Hand-over note: visit to a mail-order shop for FPV racing parts

The shop sells motors, boards and cameras to club pilots. It wants a bare frame of its own to sell with them: a compact folding FPV racing quadcopter, 280 mm across the motor diagonal, that travels in a rucksack. Pilots fit their own equipment. Volume is 100 a year.

**Frame**
- Folded and bare: at most 205 × 105 × 50 mm and 145 g.
- Opens and folds by hand, with no tools or loose parts. The motors must return to the same places each time.
- An arm should move at a push of 3 to 6 N at its motor. At the end of its travel it must take 12 N there.
- A broken arm is changed at the field with one screwdriver.
- The nose takes an upward knock of 20 N.
- Flown at 0 to 35 °C; left in cars at up to 55 °C.

**What it must accept**
- Four 1806 motors, 23 mm in diameter, with M2 holes on a 12 × 16 mm cross, 4 N of thrust each. Their 127 mm propellers must clear the hinges, the body and each other.
- A 36 mm square flight controller with 4 mm holes on a 30.5 mm square, for M3 posts, isolated from vibration.
- Four speed controllers, a receiver and a video transmitter, with guided leads.
- A 12 g camera with an M12 × 0.5 lens, adjustable from level to 25° upward.
- A 72 × 35 × 23 mm battery of 115 g, on two 15 mm straps, plus up to 50 g of extras.

**Price and maker**
- The shop will pay 40 € for a complete frame.
- Our maker is a small filament-printing shop. Its beds are 200 mm square, and one person does all finishing and assembly by hand.

The designer's answer:

**What sets the size and the loads**

The folded box and the 280 mm diagonal fix the layout. Thrust bends each arm with 4 N at the motor. A hand adds 12 N sideways against a stop, and a bad landing puts 20 N under the nose. The folds must keep their grip through cold, heat and creep.

**Design decisions**

1. **Front arms fold aft, rear arms fold forward.**
   - Two bars crossing at the centre would be 280 mm plus a 23.5 mm pad, or 303.5 mm long. Rear arms folding aft would give 261 mm. Both break the 205 mm limit.
   - With the front pivots 24.5 mm apart, the rear ones 69 mm apart and 90 mm behind, and reaches of 100 and 87 mm, the folded frame is 184 mm long.
   - Opening by 120° in front and 130° behind puts the motors 198 and 202 mm apart, 196 mm fore and aft. The diagonal is 280 mm.

2. **The arms lie on two decks.**
   - On one level, the folded front arms would fill the board's bay. They therefore lie above the body, and the rear arms lie low, beside the battery.
   - The front arms stand 8 mm above the body, so that their motor screws, hanging 2.3 mm, pass 0.6 mm over the rear pivot screws.
   - The price is that the front rotors sit 32.5 mm above the rear ones.

3. **Everything structural is printed in ABS.**
   - Seven moulds at an assumed 1,000 € each would put 70 € on each of the first 100 frames, against a 40 € price. Carbon plate is stiffer, but hubs, stops and cable loops would become extra pieces to fit.
   - PLA creeps more under screws and softens close to the temperature of a parked car.

4. **The hull is a body and a nose plate.** In one piece, the gap for the leads would need support all through it. Separate, the plate is also the floor of the bay. It is 152 mm long and fits the bed.

5. **Arms are flat blades, 23.5 × 4 mm.**
   - Printed flat, their beads run along the bending stress.
   - At the front root, 4 N × 97 mm = 388 N mm acts on about 50 mm³, after the socket and stop groove are cut out: 8 MPa.
   - The tip rises about 4 mm: 4 × 93³ / (3 × 2,000 × 125). I accept that to keep the arm light.

6. **Friction holds the arms, and springs keep the friction.**
   - Latches would add pieces and handwork at every fold. An acetal ring, 14 × 7 × 1 mm, gives 335 N × 0.2 × 5.4 mm = 0.36 N m. The springs' inner edge adds about 0.09.
   - A plain lock nut would soon go slack: 335 N squeezes 11 mm of plastic by only some 0.016 mm, while creep, bedding and cold may take 0.10 mm in front and 0.13 mm behind.
   - Three disc springs, stacked in turn, give 0.42 mm of squeeze, so about 255 and 231 N remain.
   - Full thrust starts to open a seat at about 180 N in front and 155 N behind.

7. **Every arm has its own two stops.**
   - In front, a curved lug on the body runs in a blind groove under the arm. A 12 N push gives 12 × 100 / 8.6 = 140 N on 5.7 mm², or 25 MPa.
   - Behind, an upright tab on the arm meets the body's shoulder when folded and its tail face when open.

8. **The camera sits in a hinged split ring.** A fixed wedge gives one angle only. One M3 screw draws the ring's legs onto a knuckle on the nose, which sets the tilt and tightens the lens bore together.

9. **Equipment and leads.**
   - The flight controller stands on four nylon M3 posts with silicone grommets. Receiver and transmitter go in the narrow end of the bay, beside tie slots and aerial holes.
   - Each speed controller lies between two loops on its arm. Front leads drop through an eye beside the pivot; a third loop turns the rear leads inward. They enter between body and plate, where the gap is 6 mm over the floor and 4 mm over the nose.
   - The battery straps under the plate. The folded rear arms leave 45.5 mm for its 35 mm width.
   - On bare plastic the pack could slide out of its straps. Four self-adhesive silicone pads, 15 × 6 × 1 mm, therefore lie between pack and plate, in line with the straps and clear of vents and screws.

10. **The nose is sized by the knock.** Beside the window, 20 N × 36 mm = 720 N mm is shared by two strips of about 25 mm³ each: 14 MPa.

**Making 100 sets a year**

- Body, plate and arms are printed flat without support. Roofs over sockets and nut slots are bridged, with a relief strip one layer high across the bore.
- Pivot and hinge bores are drilled to 3.2 mm. The camera ring is printed on support, and its lens bore is reamed.
- Friction rings are laser-cut from acetal sheet and tumbled.
- Screws, lock nuts, disc springs, washers, inserts, posts and grommets are bought. All are M3 or made to fit it.
- Battery pads are cut from bought self-adhesive silicone strip. A bought screwdriver is to be packed with each frame; it isn't in the parts list yet.

**Putting it together**

1. Fit the board screws, posts and grommets to the plate. Stick the four battery pads to its underside.
2. Melt four inserts into the body. Join the plate by its two pins, tighten the nose screws, then snug the tail screws. These sit in lengthwise slots, because two prints shrink unequally.
3. Slide the pivot nuts into their T-slots: two from the bay, one in each rear hub.
4. Lay the rear arms on the bench with their friction rings, lower the hull onto them, and fit the rear screws with discs and washers.
5. Fit the front rings, arms and screws.
6. Set each fold from above, just under a turn past touching. Check the push at the pad.
7. Fit the camera ring, its nut and its screw. Swing every axis to both stops.

For service, one cross-head screw releases an arm, once the pilot has freed its leads.

**Check against the brief**

- **280 mm diagonal:** met.
- **Folded size:** met, 184 × 92.5 × 41.6 mm of 205 × 105 × 50 mm.
- **Mass:** estimated at 115 g, in a band of 100 to 130 g; to be weighed.
- **By hand, no loose parts, motors back in place:** met for hand and parts, with stops at both ends. The motors' return isn't shown: 0.3 mm of play at a front spigot can become 0.3 × 100 / 8.6 = 3.5 mm at the motor, so the spigots need a closer fit. The rear arms must open first and shut last, because their motors stand in the front arms' way. The 0.6 mm under the front motors' screws is thin: pressing a front pad down with about 0.6 N as it passes makes them touch the rear pivot screws. The body's 7 mm riser must grow. The front screws reach 2 mm past their nuts, so they still serve with 1.5 mm more; 8.4 mm of folded height is free.
- **3 to 6 N to move an arm:** 4.5 N in front and 5.2 N behind when set; about 3.4 and 3.6 N after cold and creep. The friction values are assumed; to be tested.
- **12 N at the stops:** 25 MPa on the front lug; lugs, lobes and tabs to be tested.
- **Arm change with one screwdriver:** met for the frame's own screw. Moving the motor to the new arm also takes a key for its M2 cap screws. Each frame is therefore to come with one screwdriver whose reversible blade has a cross at one end and a 1.5 mm hexagon at the other; its price counts toward the 40 €. Soldered leads would take an iron as well, because the loops and the front eyes are closed: a slip packed with the frame tells pilots to fit plugs that pass through them, and which sizes do is to be checked.
- **20 N knock:** met by calculation, 14 MPa; even half as much again at the window's corners stays under the 30 MPa or so of flat-printed ABS.
- **0 to 55 °C:** to be tested. Heating by 35 °C takes about 0.015 mm of the 0.06 mm that each disc has left.
- **Motors and thrust:** the 12 × 16 mm cross fits. The 8 MPa at the root leaves out fatigue and the groove's notch, so an arm must be load-cycled before release.
- **Propellers:** met. The discs are 69 mm apart at the closest, and 11.75 mm from the rear stop tabs. 152 mm propellers would not fit.
- **Flight controller, speed controllers, radio gear and leads:** the 36 mm board fits the 44 mm wide bay. Controllers have 38 mm between loops and radio gear 28 × 29 mm; the shop must confirm that its own fit. How well the grommets damp vibration is to be tested.
- **Camera:** met for lens and angle; the ring passes level and 25° upward well inside its travel. The room over the nose for the board behind the lens, and the hold of the tilt in flight, are to be tested with the chosen camera.
- **Battery and extras:** the pack fits, 35 mm in 45.5 mm. The extras have no place in the model yet; their size is to be asked. Only the friction of straps and pads holds the pack lengthwise, and a pack that slips out in flight can fall on someone. Before release, the grip of the four pads must be tested by pulling the strapped pack lengthwise.
- **40 €:** not costed; parts, printing and handwork must be added up before an offer is made. Printing without moulds, friction in place of latches and shared M3 hardware serve it.

Still open: a hand's full force can overload the arms, tabs, nose and ring. They must be thickened, unless the shop agrees to a warning instead. Bare and open on a table, the frame leans about 2° onto its nose.

design.py (build123d, millimetres) builds the pieces and their assembly, and ends with product, the parts list, where each made piece names the folder of its shop programs. Its other words: bodies: what moves as one, the first standing still; joins: how the copies of a body hold; joints: a tree, each at 0 in the pose drawn; holds_by: the pair that keeps a setting, or hand, or load; lifted: off the floor for this move; flexible: thin and springy; stops: copies that meet at the end of a range; order: each copy with the way it comes from, and how far; show: about six seconds of the product at work; carries: the load of its use; yearly: how many are made in a year; spec: the ratings, loads, sizes and flows of such a product; tools: tool points with their payload.

FILE: design.py
"""Folding 280 mm FPV quadcopter frame, bare and folded. The nose points to -x, the left side is -y."""

from math import acos, asin, cos, degrees, hypot, radians, sin, sqrt, tan

from build123d import *


# Axes
FRONT_SPAN = 24.5
FRONT_PIVOT_Y = FRONT_SPAN / 2
REAR_PIVOT_X = 90
REAR_PIVOT_Y = 34.5
FRONT_REACH = 100  # pivot to motor centre
REAR_REACH = 87
FRONT_OPEN = 120  # flight: each arm stands on its own stop, and the flats of the two lobes meet on the centre line
REAR_OPEN = 130
HINGE_X = -45.5
HINGE_Z = 15
TILT_DOWN = -39.5  # the ring's legs meet the tip of the nose
TILT_BACK = 192  # the ring lies back on the nose

# All printed pieces
EDGE = 0.4  # chamfer on bed edges and at the mouths of bores
PIVOT_BORE = 3.2
SCREW_CLEAR = 3.4
PLAY = 0.3  # between printed faces that slide
HEADROOM = 0.25  # one layer
RELIEF_W = 2.4  # strip across a bore in a bridged roof

# Arms
ARM_W = 23.5
ARM_R = ARM_W / 2
ARM_T = 4
MOTOR_SMALL_PCD = 12  # the slots take the 12 x 16 M2 cross of an 1806 motor, either way round
MOTOR_LARGE_PCD = 16
PAD_HOLE = 6
PAD_WIDE_SLOT = 2.5  # printed slots close by 0.2 and must still pass an M2 screw
PAD_NARROW_SLOT = 2.3  # likewise
LOOP_W = 3.5
LOOP_H = 4
LOOP_WALL = 1.3
FRONT_LOOP_ROUND = 1
REAR_LOOP_ROUND = 0.5
LONG_LOOP = 14  # supply and signal leads
SHORT_LOOP = 9.5  # the three motor leads
SHORT_LOOP_FROM_PAD = 13.5
FRONT_LOOP_X = 38
REAR_LOOP_X = 26
TURN_LOOP = 7.5  # leads the rear arm's wires in under the body
TURN_LOOP_X = 29.5
TURN_LOOP_Y = 8

# Cable lobe of a front arm
LOBE_Y = 16
LOBE_R = FRONT_PIVOT_Y + LOBE_Y * cos(radians(FRONT_OPEN))
LOBE_FLAT = 10  # meets the other lobe in flight
LOBE_T = 3.5
LOBE_SLOPE = 35
LOBE_BLEND = 25
LOBE_EYE = 5.4

# Stop of a front arm: a curved lug on the body runs in a blind groove under the arm's root
STOP_R = 8.6
STOP_W = 2.6
STOP_H = 2.25  # inside the groove
STOP_FROM = 50  # degrees from aft toward the centre line
STOP_ARC = 60

# Hub and stop tab of a rear arm
HUB_TOP = 11.5
TAB_INNER_R = 7.5
RIB_L = 8
RIB_W = 5
RIB_H = 6
REAR_NUT_SEAT = 8
REAR_SLOT_ANGLE = 45  # the nut's slot opens under the body when folded, and forward beside it in flight

# Each fold: a spigot carries the friction washer and enters the piece above; the nut hangs by its flange in a T-slot
FRICTION_T = 1
SOCKET_D = 7  # also the friction washer's bore
SOCKET_DEPTH = 1.5
SPIGOT_H = FRICTION_T + SOCKET_DEPTH - HEADROOM

# Body
BODY_Z = HUB_TOP + FRICTION_T
BODY_H = 12
BODY_TOP = BODY_Z + BODY_H
BOSS_R = 7
RISER_H = 7  # the front motors' screws, M2 cap heads on washers, hang 2.3 and pass 0.6 over the rear pivots
SADDLE_H = BODY_H + RISER_H
WAIST = 7.5  # neck between the front bosses
CHEEK_X = 16  # ahead of it the sides draw in to clear the folded rear motors
CHEEK_Y = 26
SIDE_Y = 27.5
SHOULDER_ANGLE = 30  # face that stops the folded rear arm
TAIL_X = 102
TAIL_W = 65.5
TAIL_Y = TAIL_W / 2
TAIL_ANGLE = 26  # face that stops the open rear arm
SIDE_BLEND = 6
BAY_FROM = 10
BAY_FRONT_Y = 18.5
BAY_CHEEK_L = 9
BAY_CHEEK_Y = 22
BAY_TO = 65
BAY_Y = 23
REAR_BAY_TO = 93  # room for receiver, video transmitter and the board's USB plug
REAR_BAY_Y = 14.5
BAY_CORNER = 3
TIE_X = 79.5
TIE_Y = 21.5
TIE_L = 4
TIE_W = 3
AERIAL_X = 90.5
AERIAL_Y = 20
AERIAL_D = 6
TAIL_SCREW_X = 97
TAIL_SCREW_Y = 15
INSERT_HOLE_DEPTH = 6
PIN_D = 4  # two pins of the nose plate locate it under the body
PIN_H = 2  # inside the body
PIN_HOLE_DEPTH = 2.5
FRONT_PIN_X = 3
TAIL_PIN_X = (REAR_BAY_TO + TAIL_X) / 2  # in the middle of the tail's cross bar
TAIL_TRAVEL = 1  # body and plate shrink unequally: the front pin places them, and the tail's pin and screws sit in lengthwise slots
FRONT_ARM_Z = BODY_Z + SADDLE_H + FRICTION_T

# Nose plate, which runs on under the body as the floor of the bay
PLATE_Z = 3.5
NOSE_T = 3  # upright edge of the nose
KEEL_T = 2  # bevelled layer under it, against knocks
NOSE_H = KEEL_T + NOSE_T
NOSE_END = 8
FLOOR_T = 3
FLOOR_TOP = PLATE_Z + FLOOR_T
FLOOR_W = 43
FLOOR_CORNER = 5
FLARE_X = 3
NECK_X = -12
NECK_Y = 18
BROW_X = -39
BROW_Y = 13.5
TIP_Y = 6
NOSE_BLEND = 12
WINDOW_FROM = -28.5
WINDOW_TO = -8
WINDOW_W = 9.5
WINDOW_ANGLE = 17
WINDOW_CORNER = 1.5
KNUCKLE_W = 6.6
KNUCKLE_D = 8.5
KNUCKLE_R = KNUCKLE_D / 2
KNUCKLE_FOOT_X = -38
TAIL_POST_D = 8
BOARD_X = 44
BOARD_PITCH = 30.5  # M3 square of a 36 mm flight controller
VENT_D = 28
STRAP_PITCH = 54  # two 15 mm straps round a pack 35 mm wide
STRAP_Y = 18
STRAP_L = 16
STRAP_W = 2.5
GRIP_L = 15  # four self-adhesive pads keep the pack from sliding: in line with the straps, clear of slots, vents and screws
GRIP_W = 6
GRIP_T = 1
GRIP_Y = 12.5
END_VENTS_X = (18, 84)
END_VENT_D = 16

# Camera ring
RING_X = 16  # hinge to lens axis
RING_D = 21.5
LENS_D = 12  # barrel of an M12 x 0.5 board camera lens
RING_T = 3
RING_ROUND = 0.6
RING_W = 17  # over both legs
SLIT = 7.2  # the hinge screw draws the legs onto the knuckle, which closes the bore by 0.14; the lens's own lock ring holds it endways
LEG_FLARE = 10
HEAD_WELL_D = 6
HEAD_WELL_DEPTH = 2
NUT_TRAP_AF = 5.7
NUT_TRAP_DEPTH = 3.4

# Bought parts, all M3
THREAD = 3
PITCH = 0.5
TIP_CHAMFER = 0.3
PAN_D = 5.6
PAN_H = 2.4
CROSS_L = 3.2
CROSS_W = 0.7
CROSS_DEPTH = 1.6
SUNK_D = 6.72
SUNK_H = (SUNK_D - THREAD) / 2
SUNK_KEY = 2
FRONT_SCREW_L = 20
REAR_SCREW_L = 25
HINGE_SCREW_L = 16
FLOOR_SCREW_L = 14
BOARD_SCREW_L = 20
NUT_AF = 5.5
NUT_H = 2.4
LOCK_NUT_H = 4
LOCK_COLLAR_D = 5.2
FLANGE_D = 8  # of a pivot nut
FLANGE_T = 1
PIVOT_NUT_HEX_H = 3.3  # with the flange
PIVOT_NUT_H = 4.5
WASHER_HOLE = 3.2
WIDE_WASHER_D = 10
WIDE_WASHER_T = 1
DISC_D = 8
DISC_T = 0.5
DISC_FREE = 0.7
DISC_COUNT = 3
DISC_SQUEEZE = 0.14  # each; 335 N, at which a fold slips at 0.45 N m
DISC_H = DISC_FREE - DISC_SQUEEZE
INSERT_D = 4  # its hole and its core; the knurl, 4.5 across, is melted into the wall and left off
INSERT_L = 4
STANDOFF_H = 6
GROMMET_D = 6
GROMMET_H = 4.5
GROMMET_NECK_D = 4  # the board's hole
BOARD_T = 1.6

# Levels
FRONT_ARM_TOP = FRONT_ARM_Z + ARM_T
UNDER_HEAD = WIDE_WASHER_T + DISC_COUNT * DISC_H
FRONT_NUT_SEAT = BODY_TOP + FLANGE_T + HEADROOM  # the flange slides in on the body's top face
GROMMET_Z = FLOOR_TOP + STANDOFF_H

UP = (Align.CENTER, Align.CENTER, Align.MIN)
DOWN = (Align.CENTER, Align.CENTER, Align.MAX)
FLIP = (180, 0, 0)
SIDES = (-1, 1)  # left, right
FRONT_PIVOTS = [(0, side * FRONT_PIVOT_Y) for side in SIDES]
REAR_PIVOTS = [(REAR_PIVOT_X, side * REAR_PIVOT_Y) for side in SIDES]
TAIL_SCREWS = [(TAIL_SCREW_X, side * TAIL_SCREW_Y) for side in SIDES]
FLOOR_SCREWS = FRONT_PIVOTS + TAIL_SCREWS  # the front pair stands under the pivots, and ends short of their screws
FRONT_PIN, TAIL_PIN = (FRONT_PIN_X, 0), (TAIL_PIN_X, 0)
BOARD_HOLES = [(BOARD_X + end * BOARD_PITCH / 2, side * BOARD_PITCH / 2) for end in SIDES for side in SIDES]
BATTERY_PADS = [(BOARD_X + end * STRAP_PITCH / 2, side * GRIP_Y) for end in SIDES for side in SIDES]


def polar(radius, angle, centre=(0, 0)):
    return (centre[0] + radius * cos(radians(angle)), centre[1] + radius * sin(radians(angle)))


def at(points, z, turn=(0, 0, 0)):
    return [Location((x, y, z), turn) for x, y in points]


def at_pivots(front_z, rear_z, turn=(0, 0, 0)):
    """Copies 1 and 2 at the front folds, 3 and 4 at the rear folds; left first."""
    return at(FRONT_PIVOTS, front_z, turn) + at(REAR_PIVOTS, rear_z, turn)


def both_sides(points):
    """A closed outline from its half on +y."""
    return [(x, -y) for x, y in points] + list(points)[::-1]


def corners_at(sketch, points):
    """The corners of a sketch at these points and at their mirror images."""
    return [v for v in sketch.vertices() if any(hypot(v.X - x, abs(v.Y) - y) < 0.01 for x, y in points)]


def tail_face(radius):
    """Where the body's left tail face crosses this radius, seen from the rear pivot."""
    corner = (TAIL_X - REAR_PIVOT_X, REAR_PIVOT_Y - TAIL_Y)
    along = corner[0] * cos(radians(TAIL_ANGLE)) + corner[1] * sin(radians(TAIL_ANGLE))
    return polar(sqrt(radius**2 - hypot(*corner) ** 2 + along**2) - along, TAIL_ANGLE, corner)


def motor_pad(angle):
    """The centre hole and four slots of a motor pad, whose flat underside seats the screws; the wide pair lies at this angle."""
    with BuildSketch() as pad:
        Circle(PAD_HOLE / 2)
        for turn, width in ((0, PAD_WIDE_SLOT), (90, PAD_NARROW_SLOT)):
            with PolarLocations((MOTOR_SMALL_PCD + MOTOR_LARGE_PCD) / 4, 2, angle + turn):
                SlotCenterToCenter((MOTOR_LARGE_PCD - MOTOR_SMALL_PCD) / 2, width)
    return pad.sketch


def roofed_pocket(outline, depth):
    """A pocket under a roof on z = 0. A strip across the bore lies a layer higher, so that the roof bridges without support."""
    with BuildPart() as pocket:
        extrude(outline, depth, dir=(0, 0, -1))
        with BuildSketch():
            add(outline)
            Rectangle(RELIEF_W, ARM_W, mode=Mode.INTERSECT)
        extrude(amount=HEADROOM)
    return pocket.part


def nut_slot(length):
    """What is cut for a pivot nut, which slides in from +x and bears on z = 0; both lanes widen toward the mouth."""
    def lane(width):
        return both_sides([(0, width / 2), (width / 2, width / 2), (length, width / 2 + EDGE)])

    with BuildSketch() as flange:
        Circle((FLANGE_D + PLAY) / 2)
        Polygon(*lane(FLANGE_D + PLAY), align=None)
    flange_room = roofed_pocket(flange.sketch, FLANGE_T + HEADROOM)
    with BuildPart() as slot:
        add(flange_room)
        with BuildSketch():  # holds the flats
            RegularPolygon(NUT_TRAP_AF / 2, 6, major_radius=False)
            Polygon(*lane(NUT_TRAP_AF), align=None)
        extrude(amount=PIVOT_NUT_H + HEADROOM, dir=(0, 0, -1))
    return slot.part


def fold_spigot():
    """Stands on a fold's lower face, z = 0."""
    with BuildPart() as spigot:
        Cylinder((SOCKET_D - PLAY) / 2, SPIGOT_H, align=UP)
        chamfer(spigot.edges().sort_by(Axis.Z)[-1], EDGE)
    return spigot.part


def fold_socket():
    """What is cut for the spigot from a fold's upper face, z = 0."""
    with BuildSketch() as bore:
        Circle(SOCKET_D / 2)
    room = roofed_pocket(bore.sketch, SOCKET_DEPTH)
    with BuildPart() as socket:
        with Locations((0, 0, SOCKET_DEPTH)):
            add(room)
        Cone(SOCKET_D / 2 + EDGE, SOCKET_D / 2, EDGE, align=UP)
    return socket.part


def tail_slot(width, mouth, depth):
    """What is cut upward from z = 0 for a slot along x, whose mouth is countersunk at 90 degrees."""
    with BuildPart() as slot:
        with BuildSketch():
            SlotCenterToCenter(TAIL_TRAVEL, mouth)
        extrude(amount=(mouth - width) / 2, taper=45)
        with BuildSketch():
            SlotCenterToCenter(TAIL_TRAVEL, width)
        extrude(amount=depth)
    return slot.part


def stop_arc(width, height, arc):
    """The left stop's lug or its groove, round the pivot and standing on z = 0."""
    with BuildPart() as stop:
        with BuildSketch(Plane.XZ.rotated((0, 0, STOP_FROM))) as section:
            with Locations((STOP_R, 0)):
                Rectangle(width, height, align=(Align.CENTER, Align.MIN))
            chamfer(section.vertices().group_by(Axis.Y)[-1], EDGE)
        revolve(axis=Axis.Z, revolution_arc=arc)
    return stop.part


def cable_loop(span, rounding):
    """An arch across y that stands on z = 0."""
    with BuildPart() as loop:
        with BuildSketch(Plane.YZ):
            Ellipse(span / 2, LOOP_H)
            Ellipse(span / 2 - LOOP_WALL, LOOP_H - LOOP_WALL, mode=Mode.SUBTRACT)
        extrude(amount=LOOP_W / 2, both=True)
        fillet([face.outer_wire().edge() for face in loop.faces().filter_by(Axis.X)], rounding)
        split(bisect_by=Plane.XY)
    return loop.part


def make_front_arm_left():
    """Pivot at the origin, underside on z = 0, folded along +x."""
    eye = (0, -LOBE_Y)
    flank = 90 + FRONT_OPEN  # the way that the lobe's flat looks
    flat_start = polar(LOBE_R, flank, eye)
    flat_end = polar(LOBE_FLAT, flank - 90, flat_start)
    root_start = polar(ARM_R, flank + degrees(acos(FRONT_PIVOT_Y / hypot(*flat_end)) - acos(ARM_R / hypot(*flat_end))))
    slope_start = polar(LOBE_R, 270 + LOBE_SLOPE, eye)
    slope_end = (slope_start[0] + (-ARM_R - slope_start[1]) / tan(radians(LOBE_SLOPE)), -ARM_R)
    loops = {FRONT_LOOP_X: cable_loop(LONG_LOOP, FRONT_LOOP_ROUND), FRONT_REACH - SHORT_LOOP_FROM_PAD: cable_loop(SHORT_LOOP, FRONT_LOOP_ROUND)}
    pad = motor_pad(FRONT_OPEN - 90)  # the motor's cross is square with the body when the arm is open
    groove = stop_arc(STOP_W + 2 * PLAY, STOP_H + HEADROOM, STOP_ARC + FRONT_OPEN)  # one end stops the folded arm, the other the open one
    socket = fold_socket()
    with BuildPart() as arm:
        with BuildSketch():
            with BuildLine():
                Line((0, ARM_R), (FRONT_REACH, ARM_R))
                ThreePointArc((FRONT_REACH, ARM_R), (FRONT_REACH + ARM_R, 0), (FRONT_REACH, -ARM_R))
                FilletPolyline((FRONT_REACH, -ARM_R), slope_end, slope_start, radius=LOBE_BLEND)
                ThreePointArc(slope_start, polar(LOBE_R, 270, eye), flat_start)
                Polyline(flat_start, flat_end, root_start)
                ThreePointArc(root_start, (-ARM_R, 0), (0, ARM_R))
            make_face()
            with Locations(eye):  # the leads drop through this eye to the nose
                Circle(LOBE_EYE / 2, mode=Mode.SUBTRACT)
                Rectangle(LOBE_EYE, LOBE_Y - ARM_R, align=(Align.CENTER, Align.MIN), mode=Mode.SUBTRACT)
        extrude(amount=ARM_T)
        chamfer(arm.edges().group_by(Axis.Z)[0], EDGE)
        with Locations((0, -ARM_R, LOBE_T)):  # the lobe lies a step below the arm's face
            Box(FRONT_REACH, LOBE_Y, ARM_T, align=(Align.CENTER, Align.MAX, Align.MIN), mode=Mode.SUBTRACT)
        with BuildSketch():
            with Locations((FRONT_REACH, 0)):
                add(pad)
        extrude(amount=ARM_T, mode=Mode.SUBTRACT)
        add([groove, socket], mode=Mode.SUBTRACT)
        with Locations((0, 0, ARM_T)):
            CounterSinkHole(PIVOT_BORE / 2, PIVOT_BORE / 2 + EDGE, counter_sink_angle=90)
        for x, loop in loops.items():
            with Locations((x, 0, ARM_T)):
                add(loop)
    return arm.part


def make_front_arm_right():
    left = make_front_arm_left()
    with BuildPart() as arm:
        add(mirror(left, Plane.XZ, mode=Mode.PRIVATE))
    return arm.part


def make_rear_arm_left():
    """Pivot at the origin, underside on z = 0, folded along -x."""
    loops = {REAR_LOOP_X: cable_loop(LONG_LOOP, REAR_LOOP_ROUND), REAR_REACH - SHORT_LOOP_FROM_PAD: cable_loop(SHORT_LOOP, REAR_LOOP_ROUND)}
    turn_loop = cable_loop(TURN_LOOP, REAR_LOOP_ROUND)
    pad = motor_pad(90 - REAR_OPEN)  # the motor's cross is square with the body when the arm is open
    spigot, slot = fold_spigot(), nut_slot(ARM_R)
    shoulder = 180 - SHOULDER_ANGLE
    tip_in, tip_out = (Vector(tail_face(r)).rotate(Axis.Z, -REAR_OPEN) for r in (TAB_INNER_R, ARM_R))
    with BuildPart() as arm:
        with BuildSketch():
            with Locations((-REAR_REACH / 2, 0)):
                SlotCenterToCenter(REAR_REACH, ARM_W)
        extrude(amount=ARM_T)
        Cylinder(ARM_R, HUB_TOP, align=UP)
        chamfer(arm.edges().group_by(Axis.Z)[0], EDGE)
        with BuildSketch(Plane.XY.offset(HUB_TOP)):  # stop tab: one end meets the shoulder, the other the tail
            with BuildLine():
                Line(polar(TAB_INNER_R, shoulder), polar(ARM_R, shoulder))
                ThreePointArc(polar(ARM_R, shoulder), (-ARM_R, 0), tip_out)
                Line(tip_out, tip_in)
                ThreePointArc(tip_in, (-TAB_INNER_R, 0), polar(TAB_INNER_R, shoulder))
            make_face()
        extrude(amount=BODY_TOP - HUB_TOP, dir=(0, 0, 1))
        with BuildSketch(Plane.XZ):  # rib from the hub down to the blade
            Polygon((-ARM_R - RIB_L, ARM_T), (-TAB_INNER_R, ARM_T), (-TAB_INNER_R, ARM_T + RIB_H), (-ARM_R, ARM_T + RIB_H), align=None)
        extrude(amount=RIB_W / 2, both=True)
        with BuildSketch():
            with Locations((-REAR_REACH, 0)):
                add(pad)
        extrude(amount=ARM_T, mode=Mode.SUBTRACT)
        with Locations((0, 0, HUB_TOP)):
            add(spigot)
        with Locations((0, 0, HUB_TOP + SPIGOT_H)):
            CounterSinkHole(PIVOT_BORE / 2, PIVOT_BORE / 2 + EDGE, counter_sink_angle=90)
        with Locations(Location((0, 0, REAR_NUT_SEAT), (0, 0, REAR_SLOT_ANGLE))):
            add(slot, mode=Mode.SUBTRACT)
        for x, loop in loops.items():
            with Locations((-x, 0, ARM_T)):
                add(loop)
        with Locations(Location((-TURN_LOOP_X, TURN_LOOP_Y, ARM_T), (0, 0, 90))):
            add(turn_loop)
    return arm.part


def make_rear_arm_right():
    left = make_rear_arm_left()
    with BuildPart() as arm:
        add(mirror(left, Plane.XZ, mode=Mode.PRIVATE))
    return arm.part


def make_body():
    """Origin between the front pivots, underside on z = 0."""
    front, rear = FRONT_PIVOTS[1], REAR_PIVOTS[1]
    to_cheek = Vector(CHEEK_X, CHEEK_Y - FRONT_PIVOT_Y)
    cheek_start = polar(BOSS_R, degrees(asin(to_cheek.Y / to_cheek.length) + acos(BOSS_R / to_cheek.length)), front)
    shoulder = polar((REAR_PIVOT_Y - SIDE_Y) / sin(radians(SHOULDER_ANGLE)), 180 + SHOULDER_ANGLE, rear)
    tail_root = (REAR_PIVOT_X + tail_face(BOSS_R)[0], REAR_PIVOT_Y - tail_face(BOSS_R)[1])
    spigot, socket, slot = fold_spigot(), fold_socket(), nut_slot(BAY_FROM)
    pin_slot = tail_slot(PIN_D + PLAY, PIN_D + PLAY + 2 * EDGE, PIN_HOLE_DEPTH)
    lug = stop_arc(STOP_W, FRICTION_T + STOP_H, STOP_ARC).moved(Location((*FRONT_PIVOTS[0], SADDLE_H)))
    with BuildSketch() as saddle:
        with Locations(*FRONT_PIVOTS):
            Circle(BOSS_R)
        Rectangle(WAIST, FRONT_SPAN)
        Rectangle(BOSS_R, FRONT_SPAN + 2 * BOSS_R, align=(Align.MIN, Align.CENTER))  # square at the back, where the nuts go in
    with BuildPart() as body:
        with BuildSketch() as outline:
            Polygon(*both_sides([front, cheek_start, (CHEEK_X, CHEEK_Y), shoulder, rear, tail_root, (TAIL_X, TAIL_Y)]), align=None)
            fillet(corners_at(outline, [(CHEEK_X, CHEEK_Y), shoulder]), SIDE_BLEND)
            add(saddle.sketch)
            with Locations(*REAR_PIVOTS):
                Circle(BOSS_R)
        extrude(amount=BODY_H)
        with BuildSketch() as bay:  # wide for the boards, narrow behind them
            Polygon(*both_sides([(BAY_FROM, BAY_FRONT_Y), (BAY_FROM + BAY_CHEEK_L, BAY_CHEEK_Y), (BAY_TO, BAY_Y), (BAY_TO, REAR_BAY_Y), (REAR_BAY_TO, REAR_BAY_Y)]), align=None)
            fillet(bay.vertices(), BAY_CORNER)
        extrude(amount=BODY_H, mode=Mode.SUBTRACT)
        chamfer(body.edges().group_by(Axis.Z)[0], EDGE)
        extrude(Plane.XY.offset(BODY_H) * saddle.sketch, RISER_H)
        add([lug, mirror(lug, Plane.XZ, mode=Mode.PRIVATE)])
        with Locations(*at(FRONT_PIVOTS, SADDLE_H)):
            add(spigot)
        with BuildSketch():  # slots for a cable tie, and ways for the aerial leads
            with Locations(*[(TIE_X, side * TIE_Y) for side in SIDES]):
                Rectangle(TIE_L, TIE_W)
            with Locations(*[(AERIAL_X, side * AERIAL_Y) for side in SIDES]):
                Circle(AERIAL_D / 2)
        extrude(amount=BODY_H, mode=Mode.SUBTRACT)
        with Locations(*at_pivots(SADDLE_H + SPIGOT_H, BODY_H)):
            CounterSinkHole(PIVOT_BORE / 2, PIVOT_BORE / 2 + EDGE, counter_sink_angle=90)
        with Locations(*at(FRONT_PIVOTS, FRONT_NUT_SEAT - BODY_Z)):  # the nuts go in from the bay
            add(slot, mode=Mode.SUBTRACT)
        with Locations(*REAR_PIVOTS):
            add(socket, mode=Mode.SUBTRACT)
        with Locations(*at(FLOOR_SCREWS, 0, FLIP)):
            CounterSinkHole(INSERT_D / 2, INSERT_D / 2 + EDGE, INSERT_HOLE_DEPTH, 90)
        with Locations(*at([FRONT_PIN], 0, FLIP)):
            CounterSinkHole((PIN_D + PLAY) / 2, (PIN_D + PLAY) / 2 + EDGE, PIN_HOLE_DEPTH, 90)
        with Locations(TAIL_PIN):
            add(pin_slot, mode=Mode.SUBTRACT)
    return body.part


def make_nose_plate():
    """Origin between the front pivots, underside on z = 0."""
    tip_x, axis_z, post_top = HINGE_X - KNUCKLE_R, HINGE_Z - PLATE_Z, BODY_Z - PLATE_Z
    bends = [(BROW_X, BROW_Y), (NECK_X, NECK_Y), (FLARE_X, FLOOR_W / 2)]
    window_y = WINDOW_W / 2 + (WINDOW_TO - WINDOW_FROM) * tan(radians(WINDOW_ANGLE))
    to_foot = Vector(KNUCKLE_FOOT_X - HINGE_X, NOSE_H - axis_z)
    back = polar(KNUCKLE_R, degrees(asin(to_foot.Y / to_foot.length) + acos(KNUCKLE_R / to_foot.length)), (HINGE_X, axis_z))
    screw_slot = tail_slot(SCREW_CLEAR, SUNK_D, post_top)
    with BuildSketch() as window:
        Polygon(*both_sides([(WINDOW_FROM, WINDOW_W / 2), (WINDOW_TO, window_y)]), align=None)
        fillet(window.vertices(), WINDOW_CORNER)
    with BuildPart() as floor:
        with BuildSketch():
            RectangleRounded(TAIL_X, FLOOR_W, FLOOR_CORNER, align=(Align.MIN, Align.CENTER))
            with Locations((BOARD_X, 0)):
                Circle(VENT_D / 2, mode=Mode.SUBTRACT)
                with GridLocations(STRAP_PITCH, 2 * STRAP_Y, 2, 2):
                    SlotOverall(STRAP_L, STRAP_W, mode=Mode.SUBTRACT)
            with Locations(*[(x, 0) for x in END_VENTS_X]):
                Circle(END_VENT_D / 2, mode=Mode.SUBTRACT)
        extrude(amount=FLOOR_T)
        chamfer(floor.edges().group_by(Axis.Z)[0], EDGE)
    with BuildPart() as plate:
        with BuildSketch() as nose:
            Polygon(*both_sides([(tip_x, TIP_Y), *bends, (NOSE_END, FLOOR_W / 2)]), align=None)
            fillet(corners_at(nose, bends), NOSE_BLEND)
            add(window.sketch, mode=Mode.SUBTRACT)
        extrude(amount=NOSE_H)
        chamfer(plate.edges().group_by(Axis.Z)[0], KEEL_T)
        add(floor.part)
        with BuildSketch(Plane.XY.offset(FLOOR_T)):  # posts; the leads enter through the gap that they leave
            with Locations(*FRONT_PIVOTS):
                Circle(BOSS_R)
            with Locations(*TAIL_SCREWS):
                Circle(TAIL_POST_D / 2)
        extrude(amount=post_top - FLOOR_T)
        with Locations(FRONT_PIN, TAIL_PIN):
            Cylinder(PIN_D / 2, post_top + PIN_H, align=UP)
        chamfer(plate.edges().group_by(Axis.Z)[-1], EDGE)
        with BuildSketch(Plane.XZ):  # knuckle
            with BuildLine():
                Polyline(back, (KNUCKLE_FOOT_X, NOSE_H), (tip_x, NOSE_H), (tip_x, axis_z))
                ThreePointArc((tip_x, axis_z), (HINGE_X, axis_z + KNUCKLE_R), back)
            make_face()
        extrude(amount=KNUCKLE_W / 2, both=True)
        chamfer([e for e in plate.edges(Select.LAST).filter_by(Plane.XZ) if e.center().Z > NOSE_H + EDGE], EDGE)
        with Locations(Location((HINGE_X, -KNUCKLE_W / 2, axis_z), (90, 0, 0))):
            CounterSinkHole(PIVOT_BORE / 2, PIVOT_BORE / 2 + EDGE, counter_sink_angle=90)
        with Locations(*at(FRONT_PIVOTS + BOARD_HOLES, 0, FLIP)):  # only thin pads part the battery from this face: every head is flush
            CounterSinkHole(SCREW_CLEAR / 2, SUNK_D / 2, counter_sink_angle=90)
        with Locations(*TAIL_SCREWS):
            add(screw_slot, mode=Mode.SUBTRACT)
    return plate.part


def make_camera_ring():
    """Hinge along y through the origin, lens axis along z."""
    to_neck = Vector(-LEG_FLARE, RING_T / 2)
    flare = polar(KNUCKLE_R, 180 - degrees(asin(to_neck.Y / to_neck.length) + acos(KNUCKLE_R / to_neck.length)))
    with BuildPart() as ring:
        with BuildSketch(Plane.XZ):  # legs, which swell to the hinge barrel
            with BuildLine():
                Polyline(flare, (-LEG_FLARE, RING_T / 2), (-LEG_FLARE, -RING_T / 2), (flare[0], -flare[1]))
                ThreePointArc((flare[0], -flare[1]), (KNUCKLE_R, 0), flare)
            make_face()
        extrude(amount=RING_W / 2, both=True)
        fillet([e for e in ring.edges().filter_by(Plane.XZ) if e.center().X > EDGE - LEG_FLARE], RING_ROUND)  # the rim's rounding runs on round the legs
        with BuildPart():  # loop, with a rounded rim
            with Locations((-RING_X, 0)):
                loop = Cylinder(RING_D / 2, RING_T)
            fillet(loop.edges().filter_by(GeomType.CIRCLE), RING_ROUND)
        with Locations((-RING_X, 0, RING_T / 2), Location((-RING_X, 0, -RING_T / 2), FLIP)):  # lens bore, led in from both faces
            CounterSinkHole(LENS_D / 2, LENS_D / 2 + EDGE, counter_sink_angle=90)
        Box(2 * RING_X, SLIT, 2 * KNUCKLE_D, mode=Mode.SUBTRACT)
        with Locations(Plane.XZ.offset(RING_W / 2)):
            CounterBoreHole(PIVOT_BORE / 2, HEAD_WELL_D / 2, HEAD_WELL_DEPTH)
        with BuildSketch(Plane.XZ.offset(-RING_W / 2)):
            RegularPolygon(NUT_TRAP_AF / 2, 6, major_radius=False)
        extrude(amount=NUT_TRAP_DEPTH, mode=Mode.SUBTRACT)
    return ring.part


def make_friction_washer():
    with BuildPart() as washer:
        Cylinder(BOSS_R, FRICTION_T, align=UP)
        Hole(SOCKET_D / 2)
    return washer.part


def make_pan_screw(length):
    with BuildPart() as screw:
        Cylinder(THREAD / 2, length, align=DOWN)
        chamfer(screw.edges().sort_by(Axis.Z)[0], TIP_CHAMFER)
        Cylinder(PAN_D / 2, PAN_H, align=UP)
        fillet(screw.edges().sort_by(Axis.Z)[-1], PAN_H / 2)
        for plane in (Plane.XZ, Plane.YZ):  # cross recess
            with BuildSketch(plane):
                with Locations((0, PAN_H)):
                    Trapezoid(CROSS_L, CROSS_DEPTH, 55, rotation=180, align=(Align.CENTER, Align.MIN))
            extrude(amount=CROSS_W / 2, both=True, mode=Mode.SUBTRACT)
    return screw.part


def make_sunk_screw(length):
    with BuildPart() as screw:
        Cylinder(THREAD / 2, length, align=DOWN)
        chamfer(screw.edges().sort_by(Axis.Z)[0], TIP_CHAMFER)
        Cone(THREAD / 2, SUNK_D / 2, SUNK_H, align=DOWN)
        with BuildSketch():
            RegularPolygon(SUNK_KEY / 2, 6, major_radius=False)
        extrude(amount=-SUNK_KEY / 2, mode=Mode.SUBTRACT)
    return screw.part


def hexagon(height):
    """Hexagon stock with turned ends, standing on z = 0."""
    with BuildPart() as bar:
        Cylinder(0.59 * NUT_AF, height, align=UP)
        chamfer(bar.edges().filter_by(GeomType.CIRCLE), 0.08 * NUT_AF)
        with BuildSketch():
            RegularPolygon(NUT_AF / 2, 6, major_radius=False)
        extrude(amount=height, mode=Mode.INTERSECT)
    return bar.part


def make_lock_nut():
    blank = hexagon(NUT_H)
    with BuildPart() as nut:
        add(blank)
        Cylinder(LOCK_COLLAR_D / 2, LOCK_NUT_H, align=UP)
        fillet(nut.edges().sort_by(Axis.Z)[-1], EDGE)
        Hole(THREAD / 2)
    return nut.part


def make_pivot_nut():
    """The flange's face on z = 0."""
    blank = hexagon(PIVOT_NUT_HEX_H)
    with BuildPart() as nut:
        Cylinder(FLANGE_D / 2, FLANGE_T, align=UP)
        chamfer(nut.edges().sort_by(Axis.Z)[-1], EDGE)
        add(blank)
        Cylinder(LOCK_COLLAR_D / 2, PIVOT_NUT_H, align=UP)
        fillet(nut.edges().sort_by(Axis.Z)[-1], EDGE)
        Hole(THREAD / 2)
    return nut.part


def make_standoff():
    blank = hexagon(STANDOFF_H)
    with BuildPart() as standoff:
        add(blank)
        Hole(THREAD / 2)
    return standoff.part


def make_grommet():
    with BuildPart() as grommet:
        with BuildSketch(Plane.XZ):
            with Locations((THREAD / 2, 0)):
                Rectangle((GROMMET_D - THREAD) / 2, GROMMET_H, align=(Align.MIN, Align.MIN))
            with Locations((GROMMET_NECK_D / 2, GROMMET_H / 2)):  # groove for the board
                Rectangle(GROMMET_D, BOARD_T, align=(Align.MIN, Align.CENTER), mode=Mode.SUBTRACT)
        revolve(axis=Axis.Z)
    return grommet.part


def make_battery_pad():
    """The sticky face on z = 0."""
    with BuildPart() as pad:
        Box(GRIP_L, GRIP_W, GRIP_T, align=DOWN)
    return pad.part


def make_insert():
    with BuildPart() as insert:
        Cylinder(INSERT_D / 2, INSERT_L, align=DOWN)
        Hole(THREAD / 2)
    return insert.part


def make_wide_washer():
    with BuildPart() as washer:
        Cylinder(WIDE_WASHER_D / 2, WIDE_WASHER_T, align=UP)
        fillet(washer.edges().sort_by(Axis.Z)[-1], 0.3 * WIDE_WASHER_T)  # the punch rolls one edge over
        Hole(WASHER_HOLE / 2)
    return washer.part


def make_disc_spring():
    """As squeezed in the stack under the screw's head, standing on its outer edge."""
    with BuildPart() as disc:
        with BuildSketch(Plane.XZ):
            Polygon((DISC_D / 2, 0), (DISC_D / 2, DISC_T), (WASHER_HOLE / 2, DISC_H), (WASHER_HOLE / 2, DISC_H - DISC_T), align=None)
        revolve(axis=Axis.Z)
    return disc.part


def disc_stacks():
    """The discs of all folds, level by level from the wide washers up; every second level lies upside down."""
    places = []
    for level in range(DISC_COUNT):
        lift = WIDE_WASHER_T + (level + level % 2) * DISC_H
        places += at_pivots(FRONT_ARM_TOP + lift, BODY_TOP + lift, (180 * (level % 2), 0, 0))
    return places


if __name__ == "__main__":
    friction_washer, wide_washer, disc_spring = make_friction_washer(), make_wide_washer(), make_disc_spring()
    front_screw, rear_screw = make_pan_screw(FRONT_SCREW_L), make_pan_screw(REAR_SCREW_L)
    floor_screw, board_screw = make_sunk_screw(FLOOR_SCREW_L), make_sunk_screw(BOARD_SCREW_L)
    insert, pivot_nut = make_insert(), make_pivot_nut()
    rear_nuts = [Location((*pivot, REAR_NUT_SEAT), (180, 0, side * REAR_SLOT_ANGLE)) for side, pivot in zip(SIDES, REAR_PIVOTS)]
    standoff, grommet, battery_pad = make_standoff(), make_grommet(), make_battery_pad()
    assembly = Compound(children=[
        Location((0, 0, BODY_Z)) * make_body(),  # Body-1
        Location((0, 0, PLATE_Z)) * make_nose_plate(),  # Nose plate-1
        Location((*FRONT_PIVOTS[0], FRONT_ARM_Z)) * make_front_arm_left(),  # Left front arm-1
        Location((*FRONT_PIVOTS[1], FRONT_ARM_Z)) * make_front_arm_right(),  # Right front arm-1
        Location((*REAR_PIVOTS[0], 0)) * make_rear_arm_left(),  # Left rear arm-1
        Location((*REAR_PIVOTS[1], 0)) * make_rear_arm_right(),  # Right rear arm-1
        Location((HINGE_X, 0, HINGE_Z)) * make_camera_ring(),  # Camera ring-1
        *[place * friction_washer for place in at_pivots(BODY_Z + SADDLE_H, HUB_TOP)],  # Friction washer
        *[place * wide_washer for place in at_pivots(FRONT_ARM_TOP, BODY_TOP)],  # Wide washer
        *[place * disc_spring for place in disc_stacks()],  # Disc spring
        *[place * front_screw for place in at(FRONT_PIVOTS, FRONT_ARM_TOP + UNDER_HEAD)],  # Front pivot screw
        *[place * rear_screw for place in at(REAR_PIVOTS, BODY_TOP + UNDER_HEAD)],  # Rear pivot screw
        *[place * pivot_nut for place in at(FRONT_PIVOTS, FRONT_NUT_SEAT, FLIP) + rear_nuts],  # Pivot nut
        *[place * insert for place in at(FLOOR_SCREWS, BODY_Z, FLIP)],  # Insert
        *[place * floor_screw for place in at(FRONT_PIVOTS, PLATE_Z, FLIP)],  # Nose screw
        *[place * floor_screw for place in at(TAIL_SCREWS, PLATE_Z, FLIP)],  # Tail screw
        *[place * board_screw for place in at(BOARD_HOLES, PLATE_Z, FLIP)],  # Board screw
        *[place * standoff for place in at(BOARD_HOLES, FLOOR_TOP) + at(BOARD_HOLES, GROMMET_Z + GROMMET_H)],  # Board standoff
        *[place * grommet for place in at(BOARD_HOLES, GROMMET_Z)],  # Board grommet
        *[place * battery_pad for place in at(BATTERY_PADS, PLATE_Z)],  # Battery pad
        Location((HINGE_X, HEAD_WELL_DEPTH - RING_W / 2, HINGE_Z), (90, 0, 0)) * make_pan_screw(HINGE_SCREW_L),  # Hinge screw-1
        Location((HINGE_X, RING_W / 2 - NUT_TRAP_DEPTH, HINGE_Z), (-90, 0, 0)) * make_lock_nut(),  # Lock nut-1
    ])


def printed(folder):
    return {"folder": folder, "material": "ABS", "finish": "white plastic"}


def thread(male, start, end):
    return {"male": male, "d": THREAD, "pitch": PITCH, "from": [0, 0, start], "to": [0, 0, end]}


def copies(name, *numbers):
    return [f"{name}-{n}" for n in numbers]


def put(names, way, travel=15):
    return {"put": names, "from": way, "travel": travel}


def discs(number):
    """The disc springs of this fold, from the bottom up."""
    return copies("Disc spring", *range(number, len(ALL_FOUR) * DISC_COUNT + 1, len(ALL_FOUR)))


def screw_set(screw, number):
    """A pivot screw is loaded with its discs and wide washer, and then goes in as one."""
    return {"group": f"screw set {number}", "steps": [{"put": [screw]}, *[put([name], BELOW, 30) for name in [*discs(number)[::-1], f"Wide washer-{number}"]]]}


def rear_arm(arm, side, number):
    return {"group": arm.lower(), "steps": [
        {"put": [f"{arm}-1"]},
        put([f"Pivot nut-{number}"], [*polar(1, -side * REAR_SLOT_ANGLE), 0], 18),
        put([f"Friction washer-{number}"], ABOVE),
    ]}


def fold(name, arm, pivot, z, way, swing, washer):
    """An arm's hinge, which opens about +z or -z and is held by its friction washer."""
    return {"name": name, "type": "hinge", "on": "frame", "moves": arm.lower(), "at": [*pivot, z], "axis": [0, 0, way], "range": swing,
            "holds_by": [f"Friction washer-{washer}", f"{arm}-1"]}


def stops(joint, swing, *between):
    return [{"joint": joint, "at": end, "between": list(between)} for end in swing]


def thrust(arm, pivot, reach, z):
    return {"on": arm, "newtons": THRUST, "way": ABOVE, "at": [pivot[0] + reach, pivot[1], z]}


ABOVE, BELOW = [0, 0, 1], [0, 0, -1]
ALL_FOUR = (1, 2, 3, 4)
FRONT_SWING, REAR_SWING, TILT_SWING = [0, FRONT_OPEN], [0, REAR_OPEN], [TILT_DOWN, TILT_BACK]
THRUST = 4  # newtons, an 1806 motor with a 5 inch propeller on three cells
KNOCK = 20  # newtons, five times the flying weight
FLOOR_SCREW = {"bought": f"countersunk socket screw M3 x {FLOOR_SCREW_L} with nylon locking patch", "material": "bolt steel 23MnB4", "finish": "blackened steel", "grams": 0.9,
               "threads": [thread(True, -SUNK_H, -FLOOR_SCREW_L)]}

# The frame is sold bare: all five axes are set by hand, and it has no supply, motor, board or cable.
# A fold is set from above with one driver, just under a turn past touching. Its trapped lock nut holds the screw with 0.13 N m or more; folding drags it with 0.09.
product = {
    "name": "Folding 280 mm FPV racing quadcopter frame",
    "yearly": 100,
    "pieces": {
        "Body": printed("body"),
        "Nose plate": printed("nose_plate"),
        "Left front arm": printed("front_arm_left"),
        "Right front arm": printed("front_arm_right"),
        "Left rear arm": printed("rear_arm_left"),
        "Right rear arm": printed("rear_arm_right"),
        "Camera ring": printed("camera_ring"),
        "Friction washer": {"folder": "friction_washer", "material": "acetal (POM)", "finish": "white plastic"},
        "Wide washer": {"bought": "large washer M3, 3.2 x 10 x 1, stainless", "material": "stainless steel 304", "finish": "stainless steel", "grams": 0.55},
        "Disc spring": {"bought": "disc spring 8 x 3.2 x 0.5, free height 0.7, 357 N, zinc plated", "material": "spring steel", "finish": "zinc steel", "grams": 0.17, "flexible": True},
        "Front pivot screw": {"bought": f"ISO7045 M3x{FRONT_SCREW_L}"},
        "Rear pivot screw": {"bought": f"ISO7045 M3x{REAR_SCREW_L}"},
        "Insert": {"bought": f"INSERT M3x{INSERT_L}"},
        "Pivot nut": {"bought": "nylon-insert lock nut M3 with smooth flange, DIN 6926 pattern, 5.5 across flats, 8 x 4.5", "material": "cold-heading steel C10C",
                      "finish": "zinc steel", "grams": 0.7, "threads": [thread(False, 0, PIVOT_NUT_HEX_H)]},
        "Lock nut": {"bought": "ISO10511 M3"},
        "Nose screw": FLOOR_SCREW,
        "Tail screw": FLOOR_SCREW,
        "Board screw": {"bought": f"countersunk screw M3 x {BOARD_SCREW_L}, nylon", "material": "PA6", "finish": "white plastic", "grams": 0.18,
                        "threads": [thread(True, -SUNK_H, -BOARD_SCREW_L)]},
        "Board standoff": {"bought": "hexagon standoff M3 x 6, threaded through, 5.5 across flats, nylon", "material": "PA6", "finish": "white plastic", "grams": 0.13,
                           "threads": [thread(False, 0, STANDOFF_H)]},
        "Board grommet": {"bought": "flight controller grommet M3 for a 4 mm hole, 6 x 4.5, silicone", "material": "silicone", "finish": "black rubber", "grams": 0.08},
        "Battery pad": {"bought": f"self-adhesive silicone strip {GRIP_W} x {GRIP_T}, cut to {GRIP_L}", "material": "silicone", "finish": "black rubber", "grams": 0.1},
        "Hinge screw": {"bought": f"ISO7045 M3x{HINGE_SCREW_L}"},
    },
    "bodies": {
        "frame": ["Body-1", "Nose plate-1"],
        "left front arm": ["Left front arm-1"],
        "right front arm": ["Right front arm-1"],
        "left rear arm": ["Left rear arm-1", "Pivot nut-3", "Rear pivot screw-1", *discs(3)],
        "right rear arm": ["Right rear arm-1", "Pivot nut-4", "Rear pivot screw-2", *discs(4)],
        "camera ring": ["Camera ring-1", "Hinge screw-1", "Lock nut-1"],
    },
    "joins": [
        *[[insert, "Body-1", "press"] for insert in copies("Insert", *ALL_FOUR)],  # melted in flush, not pressed cold
        *[[pad, "Nose plate-1", "glue"] for pad in copies("Battery pad", *ALL_FOUR)],  # by their own adhesive
    ],
    "joints": [
        fold("left front fold", "Left front arm", FRONT_PIVOTS[0], FRONT_ARM_Z, -1, FRONT_SWING, 1),
        fold("right front fold", "Right front arm", FRONT_PIVOTS[1], FRONT_ARM_Z, 1, FRONT_SWING, 2),
        fold("left rear fold", "Left rear arm", REAR_PIVOTS[0], HUB_TOP, 1, REAR_SWING, 3),
        fold("right rear fold", "Right rear arm", REAR_PIVOTS[1], HUB_TOP, -1, REAR_SWING, 4),
        # the hinge screw squeezes the ring's legs onto the knuckle; they are drawn as printed, before that squeeze
        {"name": "camera tilt", "type": "hinge", "on": "frame", "moves": "camera ring", "at": [HINGE_X, 0, HINGE_Z], "axis": [0, 1, 0],
         "range": TILT_SWING, "holds_by": ["Camera ring-1", "Nose plate-1"], "lifted": True},  # tilted right down, the ring dips below the arms
    ],
    "stops": [
        *stops("left front fold", FRONT_SWING, "Left front arm-1", "Body-1"),
        *stops("right front fold", FRONT_SWING, "Right front arm-1", "Body-1"),
        *stops("left rear fold", REAR_SWING, "Left rear arm-1", "Body-1"),
        *stops("right rear fold", REAR_SWING, "Right rear arm-1", "Body-1"),
        *stops("camera tilt", TILT_SWING, "Camera ring-1", "Nose plate-1"),
    ],
    "order": [
        {"group": "floor", "steps": [
            {"put": ["Nose plate-1"]},
            put(copies("Board screw", *ALL_FOUR), BELOW, 25),
            put(copies("Board standoff", *ALL_FOUR), ABOVE, 25),
            put(copies("Board grommet", *ALL_FOUR), ABOVE),
            put(copies("Board standoff", 5, 6, 7, 8), ABOVE),
            put(copies("Battery pad", *ALL_FOUR), BELOW),
        ]},
        {"group": "hull", "steps": [
            {"put": ["Body-1"]},
            put(copies("Insert", *ALL_FOUR), BELOW),
            put(["@floor"], BELOW, 30),
            put(copies("Nose screw", 1, 2) + copies("Tail screw", 1, 2), BELOW, 20),
            {"put": copies("Pivot nut", 1, 2), "path": [[BAY_FROM + FLANGE_D / 2, 0, 0], [0, 0, 20]]},
        ]},
        rear_arm("Left rear arm", SIDES[0], 3),
        rear_arm("Right rear arm", SIDES[1], 4),
        *[screw_set(screw, number) for number, screw in zip(ALL_FOUR, copies("Front pivot screw", 1, 2) + copies("Rear pivot screw", 1, 2))],
        {"put": ["@left rear arm"]},  # both rear arms lie on the bench, and the rest comes down onto their spigots
        put(["@right rear arm"], ABOVE, 30),
        put(["@hull"], ABOVE, 30),
        put(["@screw set 3"], ABOVE, 35),
        put(["@screw set 4"], ABOVE, 35),
        put(copies("Friction washer", 1, 2), ABOVE),
        put(["Left front arm-1"], ABOVE),
        put(["@screw set 1"], ABOVE, 30),
        put(["Right front arm-1"], ABOVE),
        put(["@screw set 2"], ABOVE, 30),
        put(["Camera ring-1"], ABOVE),
        put(["Lock nut-1"], [0, 1, 0]),
        put(["Hinge screw-1"], [0, -1, 0], 25),
    ],
    "show": [  # the rear arms open first and shut last: fitted with motors, they stand in the front arms' way
        {"move": {"left rear fold": REAR_OPEN, "right rear fold": REAR_OPEN}, "seconds": 1.2},
        {"move": {"left front fold": FRONT_OPEN, "right front fold": FRONT_OPEN}, "seconds": 1.2},
        {"move": {"camera tilt": 90}, "seconds": 0.7},
        {"move": {"camera tilt": 120}, "seconds": 1.1},
        {"move": {"camera tilt": 0, "left front fold": 0, "right front fold": 0}, "seconds": 1},
        {"move": {"left rear fold": 0, "right rear fold": 0}, "seconds": 1},
    ],
    "tools": [{"on": "Camera ring-1", "at": [HINGE_X - RING_X, 0, HINGE_Z], "payload_kg": 0.012}],
    "carries": [{"on": ["Nose plate-1"], "newtons": 1.7}],  # a 115 g pack and 50 g of payload
    "spec": {
        "size": [184, 92.5, 41.5],
        "grams": 115,
        "mates": [["Nose plate-1", f"holes {BOARD_PITCH}"]],
        "loads": [  # thrust acts with the arms open, and is listed on the folded pads
            thrust("Left front arm-1", FRONT_PIVOTS[0], FRONT_REACH, FRONT_ARM_TOP),
            thrust("Right front arm-1", FRONT_PIVOTS[1], FRONT_REACH, FRONT_ARM_TOP),
            thrust("Left rear arm-1", REAR_PIVOTS[0], -REAR_REACH, ARM_T),
            thrust("Right rear arm-1", REAR_PIVOTS[1], -REAR_REACH, ARM_T),
            {"on": "Nose plate-1", "newtons": KNOCK, "way": ABOVE, "at": [HINGE_X, 0, PLATE_Z]},
        ],
    },
}
